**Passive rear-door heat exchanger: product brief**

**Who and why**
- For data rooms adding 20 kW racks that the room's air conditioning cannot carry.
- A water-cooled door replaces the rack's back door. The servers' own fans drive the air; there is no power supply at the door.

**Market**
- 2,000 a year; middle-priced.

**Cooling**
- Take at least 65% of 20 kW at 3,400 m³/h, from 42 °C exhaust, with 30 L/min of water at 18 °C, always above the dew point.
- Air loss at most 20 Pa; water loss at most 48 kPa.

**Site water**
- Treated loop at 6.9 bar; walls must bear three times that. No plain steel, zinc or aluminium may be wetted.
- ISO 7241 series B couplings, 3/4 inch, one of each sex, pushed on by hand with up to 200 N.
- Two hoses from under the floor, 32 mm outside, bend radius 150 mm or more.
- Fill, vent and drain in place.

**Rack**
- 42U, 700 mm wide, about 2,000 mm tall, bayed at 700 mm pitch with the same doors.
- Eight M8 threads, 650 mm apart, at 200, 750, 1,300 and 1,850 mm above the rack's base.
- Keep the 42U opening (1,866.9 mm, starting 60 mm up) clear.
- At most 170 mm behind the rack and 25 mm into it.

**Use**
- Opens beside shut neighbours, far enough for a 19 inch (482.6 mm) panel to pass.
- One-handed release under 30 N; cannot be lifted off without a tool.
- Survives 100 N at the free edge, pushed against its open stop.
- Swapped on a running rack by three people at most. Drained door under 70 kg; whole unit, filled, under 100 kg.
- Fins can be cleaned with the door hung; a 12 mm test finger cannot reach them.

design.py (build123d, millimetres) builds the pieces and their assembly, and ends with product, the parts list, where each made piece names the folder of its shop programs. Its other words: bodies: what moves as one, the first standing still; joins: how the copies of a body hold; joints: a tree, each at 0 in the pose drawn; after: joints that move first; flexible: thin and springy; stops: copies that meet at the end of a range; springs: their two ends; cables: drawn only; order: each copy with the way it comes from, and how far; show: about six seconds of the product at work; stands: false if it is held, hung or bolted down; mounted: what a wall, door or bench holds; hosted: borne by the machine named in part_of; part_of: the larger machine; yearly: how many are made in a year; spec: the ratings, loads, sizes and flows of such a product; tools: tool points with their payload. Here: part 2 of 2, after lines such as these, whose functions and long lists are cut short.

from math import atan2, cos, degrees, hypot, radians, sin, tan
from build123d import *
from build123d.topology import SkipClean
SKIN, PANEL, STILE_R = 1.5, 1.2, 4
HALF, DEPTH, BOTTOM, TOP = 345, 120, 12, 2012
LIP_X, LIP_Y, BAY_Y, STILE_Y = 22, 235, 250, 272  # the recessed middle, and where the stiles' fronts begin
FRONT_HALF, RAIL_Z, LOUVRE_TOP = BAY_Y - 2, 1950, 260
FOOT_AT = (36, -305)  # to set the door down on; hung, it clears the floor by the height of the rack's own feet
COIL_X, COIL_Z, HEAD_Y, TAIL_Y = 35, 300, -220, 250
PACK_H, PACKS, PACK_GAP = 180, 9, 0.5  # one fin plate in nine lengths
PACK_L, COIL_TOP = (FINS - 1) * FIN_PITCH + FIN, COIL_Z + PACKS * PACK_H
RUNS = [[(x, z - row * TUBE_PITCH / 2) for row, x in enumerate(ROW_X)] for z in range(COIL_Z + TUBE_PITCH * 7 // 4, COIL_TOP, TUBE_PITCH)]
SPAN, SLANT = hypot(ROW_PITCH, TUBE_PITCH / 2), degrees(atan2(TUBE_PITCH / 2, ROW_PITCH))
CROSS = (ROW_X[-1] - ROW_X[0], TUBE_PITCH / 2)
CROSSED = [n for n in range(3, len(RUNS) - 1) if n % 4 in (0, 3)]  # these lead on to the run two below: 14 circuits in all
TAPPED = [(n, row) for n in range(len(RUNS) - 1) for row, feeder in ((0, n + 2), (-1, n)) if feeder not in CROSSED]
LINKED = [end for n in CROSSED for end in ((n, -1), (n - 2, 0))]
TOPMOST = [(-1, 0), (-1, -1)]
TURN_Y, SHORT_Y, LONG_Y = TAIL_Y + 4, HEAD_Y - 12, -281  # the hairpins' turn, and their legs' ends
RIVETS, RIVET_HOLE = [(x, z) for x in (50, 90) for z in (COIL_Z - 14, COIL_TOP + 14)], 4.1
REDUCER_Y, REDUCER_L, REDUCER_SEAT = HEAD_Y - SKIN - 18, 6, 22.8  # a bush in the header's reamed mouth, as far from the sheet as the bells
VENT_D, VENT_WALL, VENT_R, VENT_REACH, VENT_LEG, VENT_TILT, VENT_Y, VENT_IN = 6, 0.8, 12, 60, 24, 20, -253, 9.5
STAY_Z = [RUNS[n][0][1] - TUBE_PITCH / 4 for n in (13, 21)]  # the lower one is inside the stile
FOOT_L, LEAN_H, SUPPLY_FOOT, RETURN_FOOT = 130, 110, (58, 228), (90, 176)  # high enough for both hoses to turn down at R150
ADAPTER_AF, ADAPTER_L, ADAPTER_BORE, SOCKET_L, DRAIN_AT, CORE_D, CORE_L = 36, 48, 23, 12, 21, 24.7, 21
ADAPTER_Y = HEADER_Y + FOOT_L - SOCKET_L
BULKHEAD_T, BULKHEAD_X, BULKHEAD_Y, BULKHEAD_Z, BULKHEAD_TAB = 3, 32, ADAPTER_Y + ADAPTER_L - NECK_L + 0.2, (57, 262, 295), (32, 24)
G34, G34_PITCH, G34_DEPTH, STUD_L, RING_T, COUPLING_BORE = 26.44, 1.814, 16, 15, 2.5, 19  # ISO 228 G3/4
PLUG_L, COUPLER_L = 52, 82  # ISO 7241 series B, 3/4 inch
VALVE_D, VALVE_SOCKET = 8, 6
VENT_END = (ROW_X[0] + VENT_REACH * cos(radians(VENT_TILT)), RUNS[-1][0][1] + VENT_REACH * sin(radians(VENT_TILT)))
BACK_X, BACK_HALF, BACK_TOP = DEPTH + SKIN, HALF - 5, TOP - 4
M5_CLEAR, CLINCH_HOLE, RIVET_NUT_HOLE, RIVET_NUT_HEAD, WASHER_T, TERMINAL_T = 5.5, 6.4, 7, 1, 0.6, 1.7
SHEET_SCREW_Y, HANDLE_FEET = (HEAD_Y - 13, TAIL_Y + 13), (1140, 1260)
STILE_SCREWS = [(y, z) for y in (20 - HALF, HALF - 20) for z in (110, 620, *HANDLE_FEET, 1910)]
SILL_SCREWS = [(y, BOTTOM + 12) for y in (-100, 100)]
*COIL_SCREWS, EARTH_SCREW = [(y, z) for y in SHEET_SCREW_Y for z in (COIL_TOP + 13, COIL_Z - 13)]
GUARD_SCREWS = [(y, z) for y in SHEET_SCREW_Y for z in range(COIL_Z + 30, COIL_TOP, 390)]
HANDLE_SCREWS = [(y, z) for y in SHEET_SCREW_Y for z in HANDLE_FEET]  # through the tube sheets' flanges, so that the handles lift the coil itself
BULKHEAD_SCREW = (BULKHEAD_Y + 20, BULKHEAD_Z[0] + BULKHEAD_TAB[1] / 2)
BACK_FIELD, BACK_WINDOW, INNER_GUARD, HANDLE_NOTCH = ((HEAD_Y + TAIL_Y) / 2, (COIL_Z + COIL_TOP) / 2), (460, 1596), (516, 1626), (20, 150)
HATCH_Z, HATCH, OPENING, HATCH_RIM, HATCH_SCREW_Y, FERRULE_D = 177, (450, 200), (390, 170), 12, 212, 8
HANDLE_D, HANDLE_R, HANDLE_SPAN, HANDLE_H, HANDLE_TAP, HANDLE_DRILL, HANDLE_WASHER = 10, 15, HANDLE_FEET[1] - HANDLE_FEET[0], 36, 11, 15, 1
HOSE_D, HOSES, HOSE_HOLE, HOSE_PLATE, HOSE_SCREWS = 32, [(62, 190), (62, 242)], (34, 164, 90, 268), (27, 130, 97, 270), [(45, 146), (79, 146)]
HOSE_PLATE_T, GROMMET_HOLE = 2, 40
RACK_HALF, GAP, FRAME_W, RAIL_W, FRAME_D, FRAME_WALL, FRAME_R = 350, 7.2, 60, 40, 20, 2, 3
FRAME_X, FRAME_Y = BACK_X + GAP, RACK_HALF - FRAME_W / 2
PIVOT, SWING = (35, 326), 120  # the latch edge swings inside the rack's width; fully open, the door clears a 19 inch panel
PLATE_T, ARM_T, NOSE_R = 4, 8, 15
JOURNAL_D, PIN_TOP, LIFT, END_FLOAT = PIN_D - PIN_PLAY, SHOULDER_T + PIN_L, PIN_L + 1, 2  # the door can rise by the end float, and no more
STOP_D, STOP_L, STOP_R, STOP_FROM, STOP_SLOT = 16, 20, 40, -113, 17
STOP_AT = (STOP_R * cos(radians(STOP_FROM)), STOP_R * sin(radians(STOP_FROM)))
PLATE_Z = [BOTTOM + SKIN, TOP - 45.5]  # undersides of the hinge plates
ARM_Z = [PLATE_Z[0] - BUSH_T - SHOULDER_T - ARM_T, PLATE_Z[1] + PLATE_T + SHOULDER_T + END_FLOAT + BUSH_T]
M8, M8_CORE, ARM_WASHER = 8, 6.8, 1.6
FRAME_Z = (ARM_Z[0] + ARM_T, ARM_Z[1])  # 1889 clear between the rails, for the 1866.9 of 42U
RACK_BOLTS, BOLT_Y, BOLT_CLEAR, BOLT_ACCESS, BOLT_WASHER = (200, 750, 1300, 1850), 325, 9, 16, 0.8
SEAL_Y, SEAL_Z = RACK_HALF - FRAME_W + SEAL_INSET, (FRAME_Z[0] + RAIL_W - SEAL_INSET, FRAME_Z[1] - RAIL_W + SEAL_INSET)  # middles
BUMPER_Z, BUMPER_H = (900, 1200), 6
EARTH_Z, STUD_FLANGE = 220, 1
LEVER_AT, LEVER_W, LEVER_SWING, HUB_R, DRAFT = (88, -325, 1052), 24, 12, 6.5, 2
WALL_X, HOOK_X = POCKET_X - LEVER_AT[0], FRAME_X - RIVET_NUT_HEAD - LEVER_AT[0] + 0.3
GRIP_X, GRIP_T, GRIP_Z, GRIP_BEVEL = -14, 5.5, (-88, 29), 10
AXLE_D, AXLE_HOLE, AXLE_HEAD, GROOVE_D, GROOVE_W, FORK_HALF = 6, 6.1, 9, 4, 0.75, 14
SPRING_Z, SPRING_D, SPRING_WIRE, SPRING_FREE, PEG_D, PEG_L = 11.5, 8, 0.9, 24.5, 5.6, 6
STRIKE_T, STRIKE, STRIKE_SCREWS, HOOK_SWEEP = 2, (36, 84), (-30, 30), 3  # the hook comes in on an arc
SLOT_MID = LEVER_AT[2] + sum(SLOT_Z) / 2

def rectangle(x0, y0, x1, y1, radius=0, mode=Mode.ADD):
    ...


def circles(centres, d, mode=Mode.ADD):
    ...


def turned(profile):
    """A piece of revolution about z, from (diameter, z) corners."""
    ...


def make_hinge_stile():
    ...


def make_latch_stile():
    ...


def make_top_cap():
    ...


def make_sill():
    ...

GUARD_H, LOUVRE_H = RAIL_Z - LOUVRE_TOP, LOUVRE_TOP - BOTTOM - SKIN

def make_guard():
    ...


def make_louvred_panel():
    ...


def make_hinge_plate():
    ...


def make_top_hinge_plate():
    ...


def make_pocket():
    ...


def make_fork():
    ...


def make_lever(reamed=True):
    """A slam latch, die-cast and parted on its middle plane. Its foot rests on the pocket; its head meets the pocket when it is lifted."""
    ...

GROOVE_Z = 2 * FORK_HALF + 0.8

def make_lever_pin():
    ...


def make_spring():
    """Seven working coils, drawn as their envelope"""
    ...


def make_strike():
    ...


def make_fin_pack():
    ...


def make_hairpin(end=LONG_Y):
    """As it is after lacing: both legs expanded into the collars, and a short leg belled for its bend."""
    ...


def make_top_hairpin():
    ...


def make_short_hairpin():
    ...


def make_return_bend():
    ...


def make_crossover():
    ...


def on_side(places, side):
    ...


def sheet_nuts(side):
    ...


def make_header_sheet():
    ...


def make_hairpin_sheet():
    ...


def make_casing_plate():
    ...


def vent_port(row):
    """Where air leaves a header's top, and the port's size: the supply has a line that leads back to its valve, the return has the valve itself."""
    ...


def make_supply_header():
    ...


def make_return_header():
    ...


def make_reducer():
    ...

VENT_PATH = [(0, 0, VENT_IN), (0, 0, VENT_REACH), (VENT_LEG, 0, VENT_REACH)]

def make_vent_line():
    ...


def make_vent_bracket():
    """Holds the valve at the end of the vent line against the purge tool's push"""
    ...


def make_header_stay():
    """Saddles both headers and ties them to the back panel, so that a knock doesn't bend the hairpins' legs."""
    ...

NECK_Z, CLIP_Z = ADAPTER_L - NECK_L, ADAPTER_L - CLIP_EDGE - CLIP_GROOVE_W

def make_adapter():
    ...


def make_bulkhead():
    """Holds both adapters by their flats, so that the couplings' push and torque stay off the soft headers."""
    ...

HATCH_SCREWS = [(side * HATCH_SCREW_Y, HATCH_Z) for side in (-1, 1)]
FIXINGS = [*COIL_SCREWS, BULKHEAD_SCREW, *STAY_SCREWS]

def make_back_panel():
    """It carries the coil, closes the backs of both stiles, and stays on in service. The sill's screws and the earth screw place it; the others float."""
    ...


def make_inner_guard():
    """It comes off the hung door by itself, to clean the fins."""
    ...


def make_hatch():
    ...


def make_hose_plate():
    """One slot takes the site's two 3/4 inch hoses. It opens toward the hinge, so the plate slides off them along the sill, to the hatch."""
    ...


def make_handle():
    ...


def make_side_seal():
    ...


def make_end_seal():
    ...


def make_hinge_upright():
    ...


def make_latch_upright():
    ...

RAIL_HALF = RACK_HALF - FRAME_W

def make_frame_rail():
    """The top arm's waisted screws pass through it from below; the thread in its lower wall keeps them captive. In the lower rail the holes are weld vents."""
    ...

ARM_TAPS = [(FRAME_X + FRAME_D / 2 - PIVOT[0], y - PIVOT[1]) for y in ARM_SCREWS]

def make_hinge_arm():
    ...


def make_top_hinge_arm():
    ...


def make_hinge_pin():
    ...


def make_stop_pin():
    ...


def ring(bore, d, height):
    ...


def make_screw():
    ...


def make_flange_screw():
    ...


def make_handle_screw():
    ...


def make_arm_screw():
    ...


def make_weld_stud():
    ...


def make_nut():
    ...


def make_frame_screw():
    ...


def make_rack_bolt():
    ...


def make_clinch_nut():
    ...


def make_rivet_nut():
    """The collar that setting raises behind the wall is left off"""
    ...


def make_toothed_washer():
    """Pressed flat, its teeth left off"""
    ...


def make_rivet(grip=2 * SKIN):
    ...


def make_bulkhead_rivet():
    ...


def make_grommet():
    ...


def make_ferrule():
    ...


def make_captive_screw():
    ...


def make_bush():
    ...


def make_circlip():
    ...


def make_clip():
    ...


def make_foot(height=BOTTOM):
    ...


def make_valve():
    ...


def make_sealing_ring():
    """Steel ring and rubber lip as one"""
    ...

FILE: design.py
def coupling(outside):
    """Either half, with a G3/4 stud and without its poppet"""
    with BuildPart() as piece:
        add(turned([(COUPLING_BORE, -STUD_L), (G34, -STUD_L), (G34, 0), (35, 0), *outside]))
        with BuildSketch(Plane.XY.offset(2)):
            RegularPolygon(ADAPTER_AF / 2, 6, major_radius=False)
            Circle(COUPLING_BORE / 2, mode=Mode.SUBTRACT)
        extrude(amount=16)
    return piece.part

def make_coupling_plug():
    return coupling([(35, 24), (31.4, 26), (31.4, 32), (28, 34), (28, 37), (31.4, 39), (31.4, 42), (26, 44), (26, PLUG_L), (COUPLING_BORE, PLUG_L)])


def make_coupling_socket():
    return coupling([(35, 22), (41, 24), (41, 48), (47, 48), (47, COUPLER_L), (31.6, COUPLER_L), (31.6, COUPLER_L - 26), (COUPLING_BORE, COUPLER_L - 26)])


def make_ring_terminal():
    width, tube, barrel, end = 9.5, 5.5, 8, 18.25
    with BuildPart() as piece:
        with BuildSketch():
            Circle(width / 2)
            rectangle(0, -width / 2, width / 2 + 0.1, width / 2)
            Circle(2.65, mode=Mode.SUBTRACT)
        extrude(amount=TERMINAL_T)
        with BuildSketch(Plane.YZ.offset(width / 2)):
            rectangle(-width / 2, 0, width / 2, TERMINAL_T, 0.3)
        with BuildSketch(Plane.YZ.offset(end - barrel)):
            rectangle(-tube / 2, 0, tube / 2, tube, 2.7)
        loft()
        with BuildSketch(Plane.YZ.offset(end)):
            circles([(0, tube / 2)], tube)
            circles([(0, tube / 2)], 3.8, Mode.SUBTRACT)
        extrude(amount=-barrel)
    return piece.part


TAB_T = 0.8


def make_earth_tab():
    with BuildPart() as piece:
        with BuildSketch():
            Circle(4.75)
            rectangle(-3.15, -12, 3.15, 0)
            Circle(2.65, mode=Mode.SUBTRACT)
        extrude(amount=TAB_T)
        with BuildSketch():
            rectangle(-3.8, -30, 3.8, -10)  # receptacle
        extrude(amount=4)
    return piece.part


# ---- Places


def on_back(y, z, x=BACK_X):
    """On a face that looks into the rack."""
    return Plane((x, y, z), x_dir=(0, 1, 0), z_dir=(1, 0, 0)).location


def on_front(y, z, x=LIP_X):
    """On a face that looks into the aisle."""
    return Plane((x, y, z), x_dir=(0, -1, 0), z_dir=(-1, 0, 0)).location


def on_tube(tube, y=0, turn=SLANT):
    return Pos(tube[0], y, tube[1]) * Rot(Y=turn)


def on_end(n, row):
    return on_tube(RUNS[n][row], turn=SLANT + 180 * bool(row))


TOPS = [Pos(x, REDUCER_Y, z) * Rot(X=90) for x, z in (RUNS[-1][0], RUNS[-1][-1])]
VENTS = [vent_port(row)[0].location for row in (0, -1)]
FEET = [Pos(x, ADAPTER_Y, z) * Rot(X=-90) for x, z in (SUPPLY_FOOT, RETURN_FOOT)]
MOUTHS = [foot * Pos(Z=ADAPTER_L + RING_T) for foot in FEET]
LEVER = Pos(*LEVER_AT)
AXLE_PLACE = LEVER * Pos(Y=-FORK_HALF) * Rot(X=-90)
CAPTIVE = [*(on_back(*at) for at in HATCH_SCREWS), *(Pos(*at, BOTTOM + SKIN + HOSE_PLATE_T - PANEL) for at in HOSE_SCREWS)]
NUTS = [(seat, on_front(*at, DEPTH - t)) for seat, t, places in (
    ("Latch stile-1", SKIN, on_side(STILE_SCREWS, -1)), ("Hinge stile-1", SKIN, on_side(STILE_SCREWS, 1)), ("Sill-1", SKIN, SILL_SCREWS),
    ("Header sheet-1", SKIN, sheet_nuts(-1)), ("Hairpin sheet-1", SKIN, sheet_nuts(1)), ("Bulkhead-1", BULKHEAD_T, [BULKHEAD_SCREW]), ("Back panel-1", 0, HATCH_SCREWS)) for at in places]
BOLTS = [on_front(side * BOLT_Y, z, FRAME_X + FRAME_D - FRAME_WALL) for side in (-1, 1) for z in RACK_BOLTS]
UNDER_RAIL = [Pos(*PIVOT, ARM_Z[1] - RAIL_W) * Pos(*at) * Rot(X=180) for at in ARM_TAPS]
STRIKE_NUTS = [on_front(LEVER_AT[1], SLOT_MID + z, FRAME_X) for z in STRIKE_SCREWS]
EARTH_STUD = Plane((FRAME_X + FRAME_D / 2, RAIL_HALF, EARTH_Z), x_dir=(1, 0, 0), z_dir=(0, -1, 0)).location
DOOR_EARTH, FRAME_EARTH = on_back(*EARTH_SCREW, BACK_X + WASHER_T) * Rot(Z=-90), EARTH_STUD * Pos(Z=STUD_FLANGE)

if __name__ == "__main__":
    pack, hairpin, short_hairpin, top_hairpin = make_fin_pack(), make_hairpin(), make_short_hairpin(), make_top_hairpin()
    return_bend, crossover = make_return_bend(), make_crossover()
    screw, frame_screw, nut, washer, valve = make_flange_screw(), make_frame_screw(), make_clinch_nut(), make_toothed_washer(), make_valve()
    large_washer, rack_washer = ring(5.3, 15, HANDLE_WASHER), ring(8.4, 15, BOLT_WASHER)
    assembly = Compound(children=[
        Location() * make_hinge_stile(),  # Hinge stile-1
        Location() * make_latch_stile(),  # Latch stile-1
        Location() * make_top_cap(),  # Top cap-1
        Location() * make_sill(),  # Sill-1
        on_front(0, LOUVRE_TOP + GUARD_H / 2) * make_guard(),  # Guard-1
        on_back(0, LOUVRE_TOP - LOUVRE_H / 2, LIP_X - PANEL) * Rot(Z=180) * make_louvred_panel(),  # Louvred panel-1
        Pos(*PIVOT, PLATE_Z[0]) * make_hinge_plate(),  # Hinge plate-1
        Pos(*PIVOT, PLATE_Z[1]) * make_top_hinge_plate(),  # Top hinge plate-1
        *[Pos(*PIVOT, z) * Rot(X=180) * make_bush() for z in (PLATE_Z[0], ARM_Z[1])],  # Bush
        Pos(*FOOT_AT, BOTTOM) * make_foot(),  # Foot-1
        Location() * make_pocket(),  # Pocket-1
        LEVER * make_fork(),  # Fork-1
        LEVER * make_lever(),  # Lever-1
        AXLE_PLACE * make_lever_pin(),  # Lever pin-1
        AXLE_PLACE * Pos(Z=GROOVE_Z + 0.025) * make_clip(),  # Clip-1
        LEVER * on_back(0, SPRING_Z, GRIP_X + GRIP_T) * make_spring(),  # Spring-1

        *[Pos(COIL_X, (HEAD_Y + TAIL_Y + PACK_L) / 2, z) * Rot(X=90) * pack for z in range(COIL_Z, COIL_TOP, PACK_H)],  # Fin pack
        Location() * make_header_sheet(),  # Header sheet-1
        Location() * make_hairpin_sheet(),  # Hairpin sheet-1
        *[Pos(0, BACK_FIELD[0], z) * Rot(X=turn) * make_casing_plate() for z, turn in ((COIL_Z, 180), (COIL_TOP, 0))],  # Casing plate
        *[Pos(x, TAIL_Y + SKIN, z) * Rot(X=-90) * make_rivet() for x, z in RIVETS],  # Rivet
        *[Pos(x, HEAD_Y - SKIN, z) * Rot(X=90) * make_rivet() for x, z in RIVETS if z > COIL_Z],  # Rivet
        *[Pos(x, HEAD_Y - SKIN, z) * Rot(X=90) * make_bulkhead_rivet() for x, z in RIVETS if z < COIL_Z],  # Bulkhead rivet
        *[on_end(*end) * hairpin for end in TAPPED],  # Hairpin
        *[on_end(*end) * short_hairpin for end in LINKED],  # Short hairpin
        *[on_end(*end) * top_hairpin for end in TOPMOST],  # Top hairpin
        *[on_tube(run[1], SHORT_Y - 1) * return_bend for run in RUNS],  # Return bend
        *[on_tube(RUNS[n - 2][0], SHORT_Y - 1, -degrees(atan2(*CROSS[::-1]))) * crossover for n in CROSSED],  # Crossover
        Location() * make_supply_header(),  # Supply header-1
        Location() * make_return_header(),  # Return header-1
        *[top * make_reducer() for top in TOPS],  # Reducer
        VENTS[0] * make_vent_line(),  # Vent line-1
        VENTS[0] * Pos(*VENT_PATH[-1]) * Rot(Y=90) * Pos(Z=-VALVE_SOCKET) * valve,  # Vent valve-1
        VENTS[1] * Pos(Z=VENT_IN) * valve,  # Vent valve-2
        Pos(Z=VENT_END[1]) * make_vent_bracket(),  # Vent bracket-1
        *[Pos(Z=z) * make_header_stay() for z in STAY_Z],  # Header stay
        *[foot * make_adapter() for foot in FEET],  # Adapter
        *[foot * Pos(0, ADAPTER_BORE / 2, DRAIN_AT) * Rot(X=-90) * valve for foot in FEET],  # Drain valve
        Location() * make_bulkhead(),  # Bulkhead-1
        *[foot * Pos(Z=CLIP_Z + 0.05) * make_circlip() for foot in FEET],  # Circlip
        *[foot * Pos(Z=ADAPTER_L) * make_sealing_ring() for foot in FEET],  # Sealing ring
        MOUTHS[0] * make_coupling_socket(),  # Coupling socket-1
        MOUTHS[1] * make_coupling_plug(),  # Coupling plug-1
        on_back(0, 0, DEPTH) * make_back_panel(),  # Back panel-1
        on_back(0, 0) * make_inner_guard(),  # Inner guard-1
        *[on_back(y, sum(HANDLE_FEET) / 2, BACK_X + HANDLE_WASHER) * make_handle() for y in SHEET_SCREW_Y],  # Handle
        *[on_back(*at) * large_washer for at in HANDLE_SCREWS],  # Handle washer
        *[on_front(*at, DEPTH - SKIN) * large_washer for at in HANDLE_SCREWS],  # Handle washer
        *[on_front(*at, DEPTH - SKIN - HANDLE_WASHER) * make_handle_screw() for at in HANDLE_SCREWS],  # Handle screw
        *[place * nut for _, place in NUTS],  # Clinch nut
        *[Pos(*at, BOTTOM) * Rot(X=180) * nut for at in HOSE_SCREWS],  # Clinch nut
        *[on_back(*at) * screw for at in STILE_SCREWS],  # Panel screw
        *[on_back(*at, BACK_X + WASHER_T) * screw for at in SILL_SCREWS],  # Panel screw
        *[on_back(*at) * screw for at in FIXINGS],  # Coil screw
        *[on_back(*at, BACK_X + PANEL) * screw for at in GUARD_SCREWS],  # Guard screw
        *[on_back(*at) * washer for at in [*SILL_SCREWS, EARTH_SCREW]],  # Toothed washer
        FRAME_EARTH * Pos(Z=TAB_T) * washer,  # Toothed washer
        DOOR_EARTH * make_ring_terminal(),  # Earth terminal-1
        DOOR_EARTH * Pos(Z=TERMINAL_T) * make_screw(),  # Earth screw-1
        EARTH_STUD * make_weld_stud(),  # Earth stud-1
        FRAME_EARTH * make_earth_tab(),  # Earth tab-1
        FRAME_EARTH * Pos(Z=TAB_T + WASHER_T) * make_nut(),  # Earth nut-1
        on_back(0, HATCH_Z) * make_hatch(),  # Hatch-1
        Pos(Z=BOTTOM + SKIN) * make_hose_plate(),  # Hose plate-1
        *[Pos(*at, BOTTOM + SKIN + HOSE_PLATE_T) * make_grommet() for at in HOSES],  # Grommet
        *[place * make_ferrule() for place in CAPTIVE],  # Ferrule
        *[place * make_captive_screw() for place in CAPTIVE],  # Captive screw
        *[on_back(y, sum(SEAL_Z) / 2) * Rot(Z=turn) * make_side_seal() for y, turn in ((-SEAL_Y, 180), (SEAL_Y, 0))],  # Side seal
        *[on_back(0, z) * Rot(Z=turn) * make_end_seal() for z, turn in zip(SEAL_Z, (-90, 90))],  # End seal
        *[on_front(LEVER_AT[1], z, BACK_X) * make_foot(BUMPER_H) for z in BUMPER_Z],  # Bumper
        Pos(FRAME_X + FRAME_D / 2, FRAME_Y) * make_hinge_upright(),  # Hinge upright-1
        Pos(FRAME_X + FRAME_D / 2, -FRAME_Y) * make_latch_upright(),  # Latch upright-1
        *[Pos(FRAME_X + FRAME_D / 2, 0, z) * Rot(X=90) * make_frame_rail() for z in (FRAME_Z[0] + RAIL_W / 2, FRAME_Z[1] - RAIL_W / 2)],  # Frame rail
        Pos(*PIVOT, ARM_Z[0]) * make_hinge_arm(),  # Hinge arm-1
        Pos(*PIVOT, ARM_Z[1]) * make_top_hinge_arm(),  # Top hinge arm-1
        *[place * ring(8.4, 16, ARM_WASHER) for place in UNDER_RAIL],  # Arm washer
        *[place * Pos(Z=ARM_WASHER) * make_arm_screw() for place in UNDER_RAIL],  # Arm screw
        *[Pos(*PIVOT, z) * make_hinge_pin() for z in (ARM_Z[0] + ARM_T, PLATE_Z[1] + PLATE_T)],  # Hinge pin
        *[Pos(*PIVOT, z) * Pos(*STOP_AT) * make_stop_pin() for z in (ARM_Z[0], ARM_Z[1] + ARM_T - STOP_L)],  # Stop pin
        *[place * make_rivet_nut() for place in STRIKE_NUTS],  # Rivet nut
        on_front(LEVER_AT[1], SLOT_MID, FRAME_X - RIVET_NUT_HEAD) * make_strike(),  # Strike-1
        *[place * Pos(Z=RIVET_NUT_HEAD + STRIKE_T) * frame_screw for place in STRIKE_NUTS],  # Frame screw
        *[place * rack_washer for place in BOLTS],  # Rack washer
        *[place * Pos(Z=BOLT_WASHER) * make_rack_bolt() for place in BOLTS],  # Rack bolt
    ])


def copies(name, last, first=1):
    return [f"{name}-{n}" for n in range(first, last + 1)]


def made(material, finish, *names, **more):
    return {name: {"folder": name.lower().replace(" ", "_"), "material": material, "finish": finish, **more} for name in names}


def thread(male, d, pitch, start, end):
    return {"male": male, "d": d, "pitch": pitch, "from": [0, 0, start], "to": [0, 0, end]}


def put(names, way, travel):
    return {"put": [names] if isinstance(names, str) else names, "from": list(way), "travel": travel}


def point(place, *offset):
    return list((place * Pos(*offset)).position)


def with_nuts(seat):
    return [{"put": [seat]}, put([f"Clinch nut-{n}" for n, (name, _) in enumerate(NUTS, 1) if name == seat], FRONT, 10)]


GREY, DC01, S235, S355, ZINCED = "#4c5258 paint", "steel DC01", "mild steel S235", "structural steel S355", "galvanised steel DX51D"
BACK, FRONT, LEFT, RIGHT, ABOVE, BELOW = (1, 0, 0), (-1, 0, 0), (0, 1, 0), (0, -1, 0), (0, 0, 1), (0, 0, -1)
CAPTIVE_SCREW = {"bought": "captive panel screw M5, press-in", "material": "stainless steel 303", "finish": "stainless steel"}
VALVE = {"bought": "tyre-type access valve 1/4 inch flare with cap, braze-in, stainless and EPDM, 40 bar", "material": "stainless steel 304", "finish": "stainless steel", "grams": 14}
FLANGE_SCREW = {"bought": "flanged button screw M5 x 8, ISO 7380-2, class 10.9", "material": "steel, class 10.9", "finish": "blackened steel", "grams": 2.5,
                "threads": [thread(True, 5, 0.8, 0, -8)]}
TOOTHED = {"material": "spring steel", "finish": "zinc steel"}  # they bite through the coat
COUPLING = {"material": "stainless steel 316", "finish": "stainless steel", "threads": [thread(True, G34, G34_PITCH, 0, -STUD_L)]}
LONG_HAIRPINS, SHORT_HAIRPINS = copies("Hairpin", len(TAPPED)), copies("Short hairpin", len(LINKED))
HAIRPINS = dict(zip(LONG_HAIRPINS + SHORT_HAIRPINS + copies("Top hairpin", 2), TAPPED + LINKED + TOPMOST))
BENDS, CROSSOVERS, PANEL_SCREWS = copies("Return bend", len(RUNS)), copies("Crossover", len(CROSSED)), copies("Panel screw", len(STILE_SCREWS + SILL_SCREWS))
HEADERS, STILES, UPRIGHTS = ["Supply header-1", "Return header-1"], ["Hinge stile-1", "Latch stile-1"], ["Hinge upright-1", "Latch upright-1"]
SHEETS, SEALS, HOSE_NUTS = ["Header sheet-1", "Hairpin sheet-1"], copies("Side seal", 2) + copies("End seal", 2), copies("Clinch nut", len(NUTS) + 2, len(NUTS) + 1)
STAINLESS, STAYS = "stainless steel 304", copies("Header stay", len(STAY_Z))
FRAME = [*UPRIGHTS, "Toothed washer-4", "Hinge pin-1", "Bush-2", *(c for name, count in {
    "Frame rail": 2, "Hinge arm": 1, "Top hinge arm": 1, "Arm screw": 2, "Arm washer": 2, "Stop pin": 2, "Rivet nut": 2, "Frame screw": 2, "Strike": 1,
    "Earth stud": 1, "Earth tab": 1, "Earth nut": 1, "Rack washer": 8, "Rack bolt": 8}.items() for c in copies(name, count))]
DOOR = [*STILES, *SHEETS, *HEADERS, *HAIRPINS, *BENDS, *CROSSOVERS, *STAYS, *SEALS, *PANEL_SCREWS, "Hinge pin-2", *(c for name, count in {
    "Top cap": 1, "Sill": 1, "Guard": 1, "Louvred panel": 1, "Hinge plate": 1, "Top hinge plate": 1, "Bush": 1, "Foot": 1, "Bumper": 2, "Pocket": 1, "Fork": 1,
    "Lever pin": 1, "Clip": 1, "Spring": 1, "Fin pack": PACKS, "Casing plate": 2, "Rivet": 6, "Bulkhead rivet": 2, "Bulkhead": 1, "Circlip": 2, "Reducer": 2,
    "Vent line": 1, "Vent bracket": 1, "Vent valve": 2, "Adapter": 2, "Drain valve": 2, "Sealing ring": 2, "Coupling socket": 1, "Coupling plug": 1,
    "Back panel": 1, "Inner guard": 1, "Guard screw": len(GUARD_SCREWS), "Handle": 2, "Handle washer": 8, "Handle screw": 4, "Clinch nut": len(NUTS) + 2,
    "Coil screw": len(FIXINGS), "Toothed washer": 3, "Earth terminal": 1, "Earth screw": 1, "Hatch": 1, "Hose plate": 1, "Grommet": 2, "Ferrule": 4,
    "Captive screw": 4}.items() for c in copies(name, count))]

product = {
    "name": "Passive rear-door heat exchanger",
    "yearly": 2000,
    "part_of": "server rack",
    "stands": False,
    "mounted": [*UPRIGHTS, *copies("Rack bolt", 8)],
    "pieces": {
        **made(DC01, GREY, "Hinge stile", "Latch stile", "Top cap", "Sill", "Guard", "Louvred panel", "Pocket", "Fork", "Back panel", "Inner guard", "Hatch", "Hose plate"),
        **made(S235, GREY, "Hinge upright", "Latch upright", "Frame rail"),
        **made(S355, GREY, "Hinge plate", "Top hinge plate", "Hinge arm", "Top hinge arm", "Stop pin", "Bulkhead"),
        **made(STAINLESS, "stainless steel", "Hinge pin", "Spring", "Strike", "Handle", "Adapter", "Header stay", "Vent bracket"),
        **made("zinc", "#5c636a paint", "Lever"),
        **made("aluminium 1050-H14", "aluminium", "Fin pack"),
        **made(ZINCED, "zinc steel", "Header sheet", "Hairpin sheet", "Casing plate"),
        **made("copper", "copper", "Hairpin", "Short hairpin", "Top hairpin", set=True),
        **made("copper", "copper", "Return bend", "Crossover", "Supply header", "Return header", "Reducer", "Vent line"),
        **made("foam", "black foam", "Side seal", "End seal"),
        **{name: FLANGE_SCREW for name in ("Panel screw", "Coil screw", "Guard screw")},
        "Earth screw": {"bought": "ISO7380 M5x8"},
        "Earth nut": {"bought": "ISO4032 M5"},
        "Earth stud": {"bought": "weld stud M5 x 12, ISO 13918 PT, steel 4.8, copper plated", "material": S235, "finish": "copper plated steel", "grams": 1.62,
                       "threads": [thread(True, 5, 0.8, 2, 12)]},  # masked for coating
        "Handle screw": {"bought": "ISO7380 M5x12"},
        "Handle washer": {"bought": "large or penny washer ISO7093 M5, 15 x 1, zinc steel", "material": "mild steel", "finish": "zinc steel", "grams": 1.21},
        "Arm screw": {"bought": "captive socket screw M8 x 50, waisted shank, thread 12 long, DIN 7964, class 8.8", "material": "steel, class 8.8", "finish": "zinc steel", "grams": 19,
                      "threads": [thread(True, M8, 1.25, -38, -50)]},
        "Arm washer": {"bought": "ISO7089 M8"},
        "Frame screw": {"bought": "ISO7380 M5x16"},
        "Rack bolt": {"bought": "ISO7380 M8x16", "hosted": True},
        "Clinch nut": {"bought": "CLINCH M5"},
        "Rivet": {"bought": "RIVET 4x3"},
        "Bulkhead rivet": {"bought": "RIVET 4x6"},
        "Clip": {"bought": "DIN6799 4"},
        "Foot": {"bought": "FOOT 20x12"},
        "Bumper": {"bought": "FOOT 20x6"},  # they stop a slammed door
        "Lever pin": {"bought": "grooved clevis pin 6 x 32 for an E-clip", "material": "stainless steel 303", "finish": "stainless steel", "grams": 8},
        "Rivet nut": {"bought": "blind rivet nut M5, flat head 10 x 1, sheet 0.5-3, steel", "material": "zinc steel", "finish": "zinc steel", "grams": 1.9,
                      "threads": [thread(False, 5, 0.8, -6.4, -11.9)]},
        "Toothed washer": {"bought": "serrated lock washer DIN 6798 A 5.3", **TOOTHED, "grams": 0.3},
        "Rack washer": {"bought": "serrated lock washer DIN 6798 A 8.4", **TOOTHED, "grams": 0.8},
        "Circlip": {"bought": "shaft circlip DIN 471 35 x 1.5, groove 33 x 1.6", "material": "spring steel", "finish": "blackened spring steel", "grams": 4, "flexible": True},
        "Grommet": {"bought": "rubber grommet for a 40 mm hole, 40 x 32, 2 mm panel", "material": "rubber", "finish": "black rubber", "grams": 7},  # slit to go round its hose
        "Bush": {"bought": "flanged sintered bush 12 x 18 x 8, flange 24 x 3", "material": "sintered bronze SINT-A50, oil-soaked", "finish": "bronze", "grams": 11},
        "Ferrule": {**CAPTIVE_SCREW, "grams": 4},
        "Captive screw": {**CAPTIVE_SCREW, "grams": 14, "threads": [thread(True, 5, 0.8, 0, -6)]},
        "Vent valve": VALVE,
        "Drain valve": VALVE,
        "Sealing ring": {"bought": "bonded seal G3/4, 27 x 35 x 2.5, stainless and EPDM", "material": "stainless steel 316", "finish": "stainless steel", "grams": 5},
        "Coupling socket": {"bought": "quick coupling socket ISO 7241-B 3/4 inch, shut-off, EPDM, G3/4 male, Cv 9", **COUPLING, "grams": 520},
        "Coupling plug": {"bought": "quick coupling plug ISO 7241-B 3/4 inch, shut-off, EPDM, G3/4 male, Cv 9", **COUPLING, "grams": 230},
        "Earth terminal": {"bought": "bare ring terminal 6 mm2, M5", "material": "copper", "finish": "tin", "grams": 2},
        "Earth tab": {"bought": "push-on earth tab 6.3 x 0.8 for M5, with its crimp receptacle 6 mm2", "material": "brass", "finish": "tin", "grams": 2},
    },
    "bodies": {"frame": FRAME, "door": DOOR, "lever": ["Lever-1"]},

    "joins": [
        # TIG stitches at the edges of the shell, spot welds on its laps
        *[[piece, stile_, "weld"] for piece in ("Top cap-1", "Sill-1", "Guard-1", "Louvred panel-1") for stile_ in STILES],
        ["Guard-1", "Top cap-1", "weld"], ["Guard-1", "Louvred panel-1", "weld"],
        ["Hinge plate-1", "Hinge stile-1", "weld"], ["Top hinge plate-1", "Hinge stile-1", "weld"], ["Hinge pin-2", "Top hinge plate-1", "weld"],
        ["Pocket-1", "Latch stile-1", "weld"], ["Fork-1", "Pocket-1", "weld"],
        # MIG on the adapter frame; the earth stud by capacitor discharge
        *[[rail, post, "weld"] for rail in copies("Frame rail", 2) for post in UPRIGHTS],
        ["Hinge arm-1", "Hinge upright-1", "weld"], ["Stop pin-1", "Hinge arm-1", "weld"], ["Stop pin-2", "Top hinge arm-1", "weld"], ["Earth stud-1", "Hinge upright-1", "weld"],
        ["Bush-1", "Hinge plate-1", "press"], ["Bush-2", "Top hinge arm-1", "press"], ["Hinge pin-1", "Hinge arm-1", "press"],
        *[[f"Clinch nut-{n}", seat, "press"] for n, (seat, _) in enumerate(NUTS, 1)], *[[nut_, "Sill-1", "press"] for nut_ in HOSE_NUTS],
        *[[ferrule, seat, "press"] for ferrule, seat in zip(copies("Ferrule", 4), 2 * ["Hatch-1"] + 2 * ["Hose plate-1"])],
        *[[nut_, "Latch upright-1", "crimp"] for nut_ in copies("Rivet nut", 2)],
        *[[tube, f"Fin pack-{int((RUNS[n][row][1] - COIL_Z) // PACK_H) + 1}", "crimp"] for tube, (n, row) in HAIRPINS.items()],
        *[[tube, sheet, "crimp"] for tube in HAIRPINS for sheet in SHEETS],
        *[[tube, BENDS[n], "solder"] for tube, (n, _) in HAIRPINS.items()],
        *[[tube, CROSSOVERS[i // 2], "solder"] for i, tube in enumerate(SHORT_HAIRPINS)],
        *[[tube, HEADERS[row], "solder"] for tube, (_, row) in zip(LONG_HAIRPINS, TAPPED)],
        *[[f"{a}-{n}", f"{b}-{n}", "solder"] for a, b in (("Top hairpin", "Reducer"), ("Drain valve", "Adapter")) for n in (1, 2)],
        ["Vent line-1", HEADERS[0], "solder"], ["Vent valve-1", "Vent line-1", "solder"], ["Vent valve-1", "Vent bracket-1", "solder"], ["Vent valve-2", HEADERS[1], "solder"],
        *[[stay, pipe, "solder"] for stay in STAYS for pipe in HEADERS],
        *[[f"{name}-{n}", pipe, "solder"] for name in ("Reducer", "Adapter") for n, pipe in enumerate(HEADERS, 1)],
        *[[rubber, "Back panel-1", "glue"] for rubber in SEALS + copies("Bumper", 2)], ["Foot-1", "Sill-1", "glue"],
    ],
    "joints": [
        {"name": "swing", "type": "hinge", "on": "frame", "moves": "door", "at": [*PIVOT, PLATE_Z[0]], "axis": [0, 0, -1], "range": [0, SWING],
         "after": {"latch": LEVER_SWING}},
        {"name": "latch", "type": "hinge", "on": "door", "moves": "lever", "at": list(LEVER_AT), "axis": [0, 1, 0], "range": [0, LEVER_SWING]},
    ],
    "stops": [
        {"joint": "swing", "at": SWING, "between": ["Hinge plate-1", "Stop pin-1"]},
        {"joint": "latch", "at": 0, "between": ["Lever-1", "Pocket-1"]},
        {"joint": "latch", "at": LEVER_SWING, "between": ["Lever-1", "Pocket-1"]},
    ],
    "springs": [{"copy": "Spring-1", "from": ["lever", point(LEVER, GRIP_X + GRIP_T, 0, SPRING_Z)], "to": ["door", point(LEVER, WALL_X, 0, SPRING_Z)]}],
    "cables": [{"d": 4, "finish": "green plastic", "through": [
        ["door", point(DOOR_EARTH, 18.25, 0, 2.75), BELOW], ["frame", [FRAME_X + 14, 265, EARTH_Z - 100], LEFT], ["frame", point(FRAME_EARTH, 0, -30, 2), ABOVE]]}],
    "order": [
        *[{"group": name.lower(), "steps": with_nuts(f"{name}-1")} for name in ("Hairpin sheet", "Header sheet", "Bulkhead", "Back panel")],
        {"group": "supply header", "steps": [{"put": HEADERS[:1]}, put("Reducer-1", LEFT, 10), put("Vent line-1", VENTS[0].z_axis.direction, 12)]},
        {"group": "return header", "steps": [{"put": HEADERS[1:]}, put("Reducer-2", LEFT, 10), put("Vent valve-2", ABOVE, 12)]},
        {"group": "vent", "steps": [{"put": ["Vent bracket-1"]}, put("Vent valve-1", RIGHT, 12)]},
        {"group": "coil", "steps": [
            {"put": ["@hairpin sheet"]}, put(copies("Fin pack", PACKS), RIGHT, 20), put(copies("Casing plate", 2), FRONT, 120), put("@header sheet", RIGHT, 20),
            put(copies("Rivet", 4), LEFT, 20), put(copies("Rivet", 6, 5), RIGHT, 20),
            put(list(HAIRPINS), LEFT, 560), put(BENDS, RIGHT, 60), put(CROSSOVERS, RIGHT, 60), put("@supply header", RIGHT, 160), put("@return header", RIGHT, 160),
            put("@vent", RIGHT, 40), {"put": STAYS, "path": [[0, 8, 0], [100, 0, 0]]}, put(copies("Adapter", 2), LEFT, 30), put(copies("Drain valve", 2), BELOW, 12),
            put("@bulkhead", LEFT, 30), put(copies("Bulkhead rivet", 2), RIGHT, 20), put(copies("Circlip", 2), LEFT, 20), put(copies("Sealing ring", 2), LEFT, 20),
            put(["Coupling socket-1", "Coupling plug-1"], LEFT, 30),
            # tested, the coil gets its back panel and handles, and is lifted into the shell by them
            put("@back panel", BACK, 30), put(["Toothed washer-3", *copies("Handle washer", 4)], BACK, 20), put(["Earth terminal-1", *copies("Handle", 2)], BACK, 20),
            put([*copies("Coil screw", len(FIXINGS)), "Earth screw-1"], BACK, 20), put(copies("Handle washer", 8, 5), FRONT, 110), put(copies("Handle screw", 4), FRONT, 110)]},
        {"group": "pocket", "steps": [{"put": ["Pocket-1"]}, put("Fork-1", FRONT, 90)]},
        {"group": "latch stile", "steps": [*with_nuts("Latch stile-1"), put("@pocket", (0.2, 1, 0), 130)]},
        {"group": "top hinge", "steps": [{"put": ["Top hinge plate-1"]}, put("Hinge pin-2", ABOVE, 20)]},
        {"group": "hinge stile", "steps": [*with_nuts("Hinge stile-1"), put("Hinge plate-1", BELOW, 20), put("@top hinge", ABOVE, 60)]},
        {"group": "hatch", "steps": [{"put": ["Hatch-1"]}, put(copies("Ferrule", 2) + copies("Captive screw", 2), BACK, 20)]},
        {"group": "hose plate", "steps": [{"put": ["Hose plate-1"]}, put(copies("Ferrule", 4, 3) + copies("Captive screw", 4, 3), ABOVE, 20), put(copies("Grommet", 2), ABOVE, 20)]},
        {"group": "door", "steps": [
            *with_nuts("Sill-1"), put(HOSE_NUTS, BELOW, 10),
            put("@hinge stile", ABOVE, 40), put("@latch stile", ABOVE, 40), put("Louvred panel-1", FRONT, 40), put("Guard-1", FRONT, 40), put("Top cap-1", ABOVE, 80),
            # the welded shell is coated here
            put("Bush-1", BELOW, 20), put("Foot-1", BELOW, 20), put("@coil", BACK, 140), put(copies("Toothed washer", 2), BACK, 20), put(PANEL_SCREWS, BACK, 20),
            {"put": ["@hose plate"], "path": [[0, 0, 8], [0, -110, 0], [10, 0, 0], [0, 0, 80], [110, 0, 0]]}, put("@hatch", BACK, 30),
            put("Inner guard-1", BACK, 50), put(copies("Guard screw", len(GUARD_SCREWS)), BACK, 20),
            put(copies("Side seal", 2) + copies("Bumper", 2), BACK, 20), put(copies("End seal", 2), BACK, 20)]},
        {"group": "top arm", "steps": [{"put": ["Top hinge arm-1"]}, put("Stop pin-2", BELOW, 20), put("Bush-2", BELOW, 20)]},  # coated before the bush goes in
        {"group": "lower arm", "steps": [{"put": ["Hinge arm-1"]}, put("Stop pin-1", ABOVE, 20)]},
        {"put": ["Hinge upright-1"]}, put("Earth stud-1", RIGHT, 20), put(copies("Frame rail", 2), RIGHT, 20), put("Latch upright-1", RIGHT, 20), put("@lower arm", BELOW, 30),
        # the welded frame is coated here
        put("Hinge pin-1", ABOVE, 20), put(copies("Rivet nut", 2), FRONT, 20), put("Strike-1", FRONT, 20), put(copies("Frame screw", 2), FRONT, 20),
        *[put(name, RIGHT, 20) for name in ("Earth tab-1", "Toothed washer-4", "Earth nut-1")], put(copies("Rack washer", 8), FRONT, 40), put(copies("Rack bolt", 8), FRONT, 40),
        {"put": ["@door"], "path": [[0, 0, LIFT], [-200, 0, 0]]},
        {"put": ["@top arm"], "path": [[0, 0, LIFT - END_FLOAT], [160, 0, 0]]}, put(copies("Arm washer", 2), BELOW, 20), put(copies("Arm screw", 2), BELOW, 60),
        {"put": ["Lever-1"], "path": [[0, 0, -9], [-120, 0, 0]]},
        put("Spring-1", RIGHT, 40), put("Lever pin-1", RIGHT, 50), put("Clip-1", FRONT, 30),
    ],
    "show": [{"move": {"latch": LEVER_SWING}, "seconds": 0.7}, {"move": {"swing": SWING}, "seconds": 2.3}, {"move": {"swing": 0}, "seconds": 2.3}, {"move": {"latch": 0}, "seconds": 0.7}],
    "spec": {
        "size": [None, 2 * RACK_HALF, None],
        "mates": [["Adapter-1", "G3/4"]],  # the site meets the ISO 7241-B couplings that are screwed into this thread
        # open, uncoupled and drained, the door is freed of its top arm and lifted off the lower pin by two people
        "swap": {"pull": [0, 0, 1], "grip": "Handle-1", "release": "latch", "tools": True, "undo": copies("Captive screw", 4) + copies("Arm screw", 2)},
        # the coil takes all 20 kW from exhaust at 50 C, 17 kW from 45 C and 15 kW from 42 C; the room takes the rest
        "air": {"in": [1, 0, 0], "watts": 20000, "rise": 18, "m_s": 1.3},
        "loop": {"of": "water", "lpm": 30, "bar": 6.9, "inlet": 18, "drop_bar": 0.48},  # the loss that a site allows such a door; its own is about 0.18
        "flows": [{"of": "water", "bar": 6.9, "in": point(MOUTHS[0], 0, 0, COUPLER_L - 3), "out": point(MOUTHS[1], 0, 0, PLUG_L - 3), "bore": 8}],
        "loads": [{"in": "Supply header-1", "bar": 6.9}, {"in": "Hairpin-1", "bar": 6.9}],
    },
}
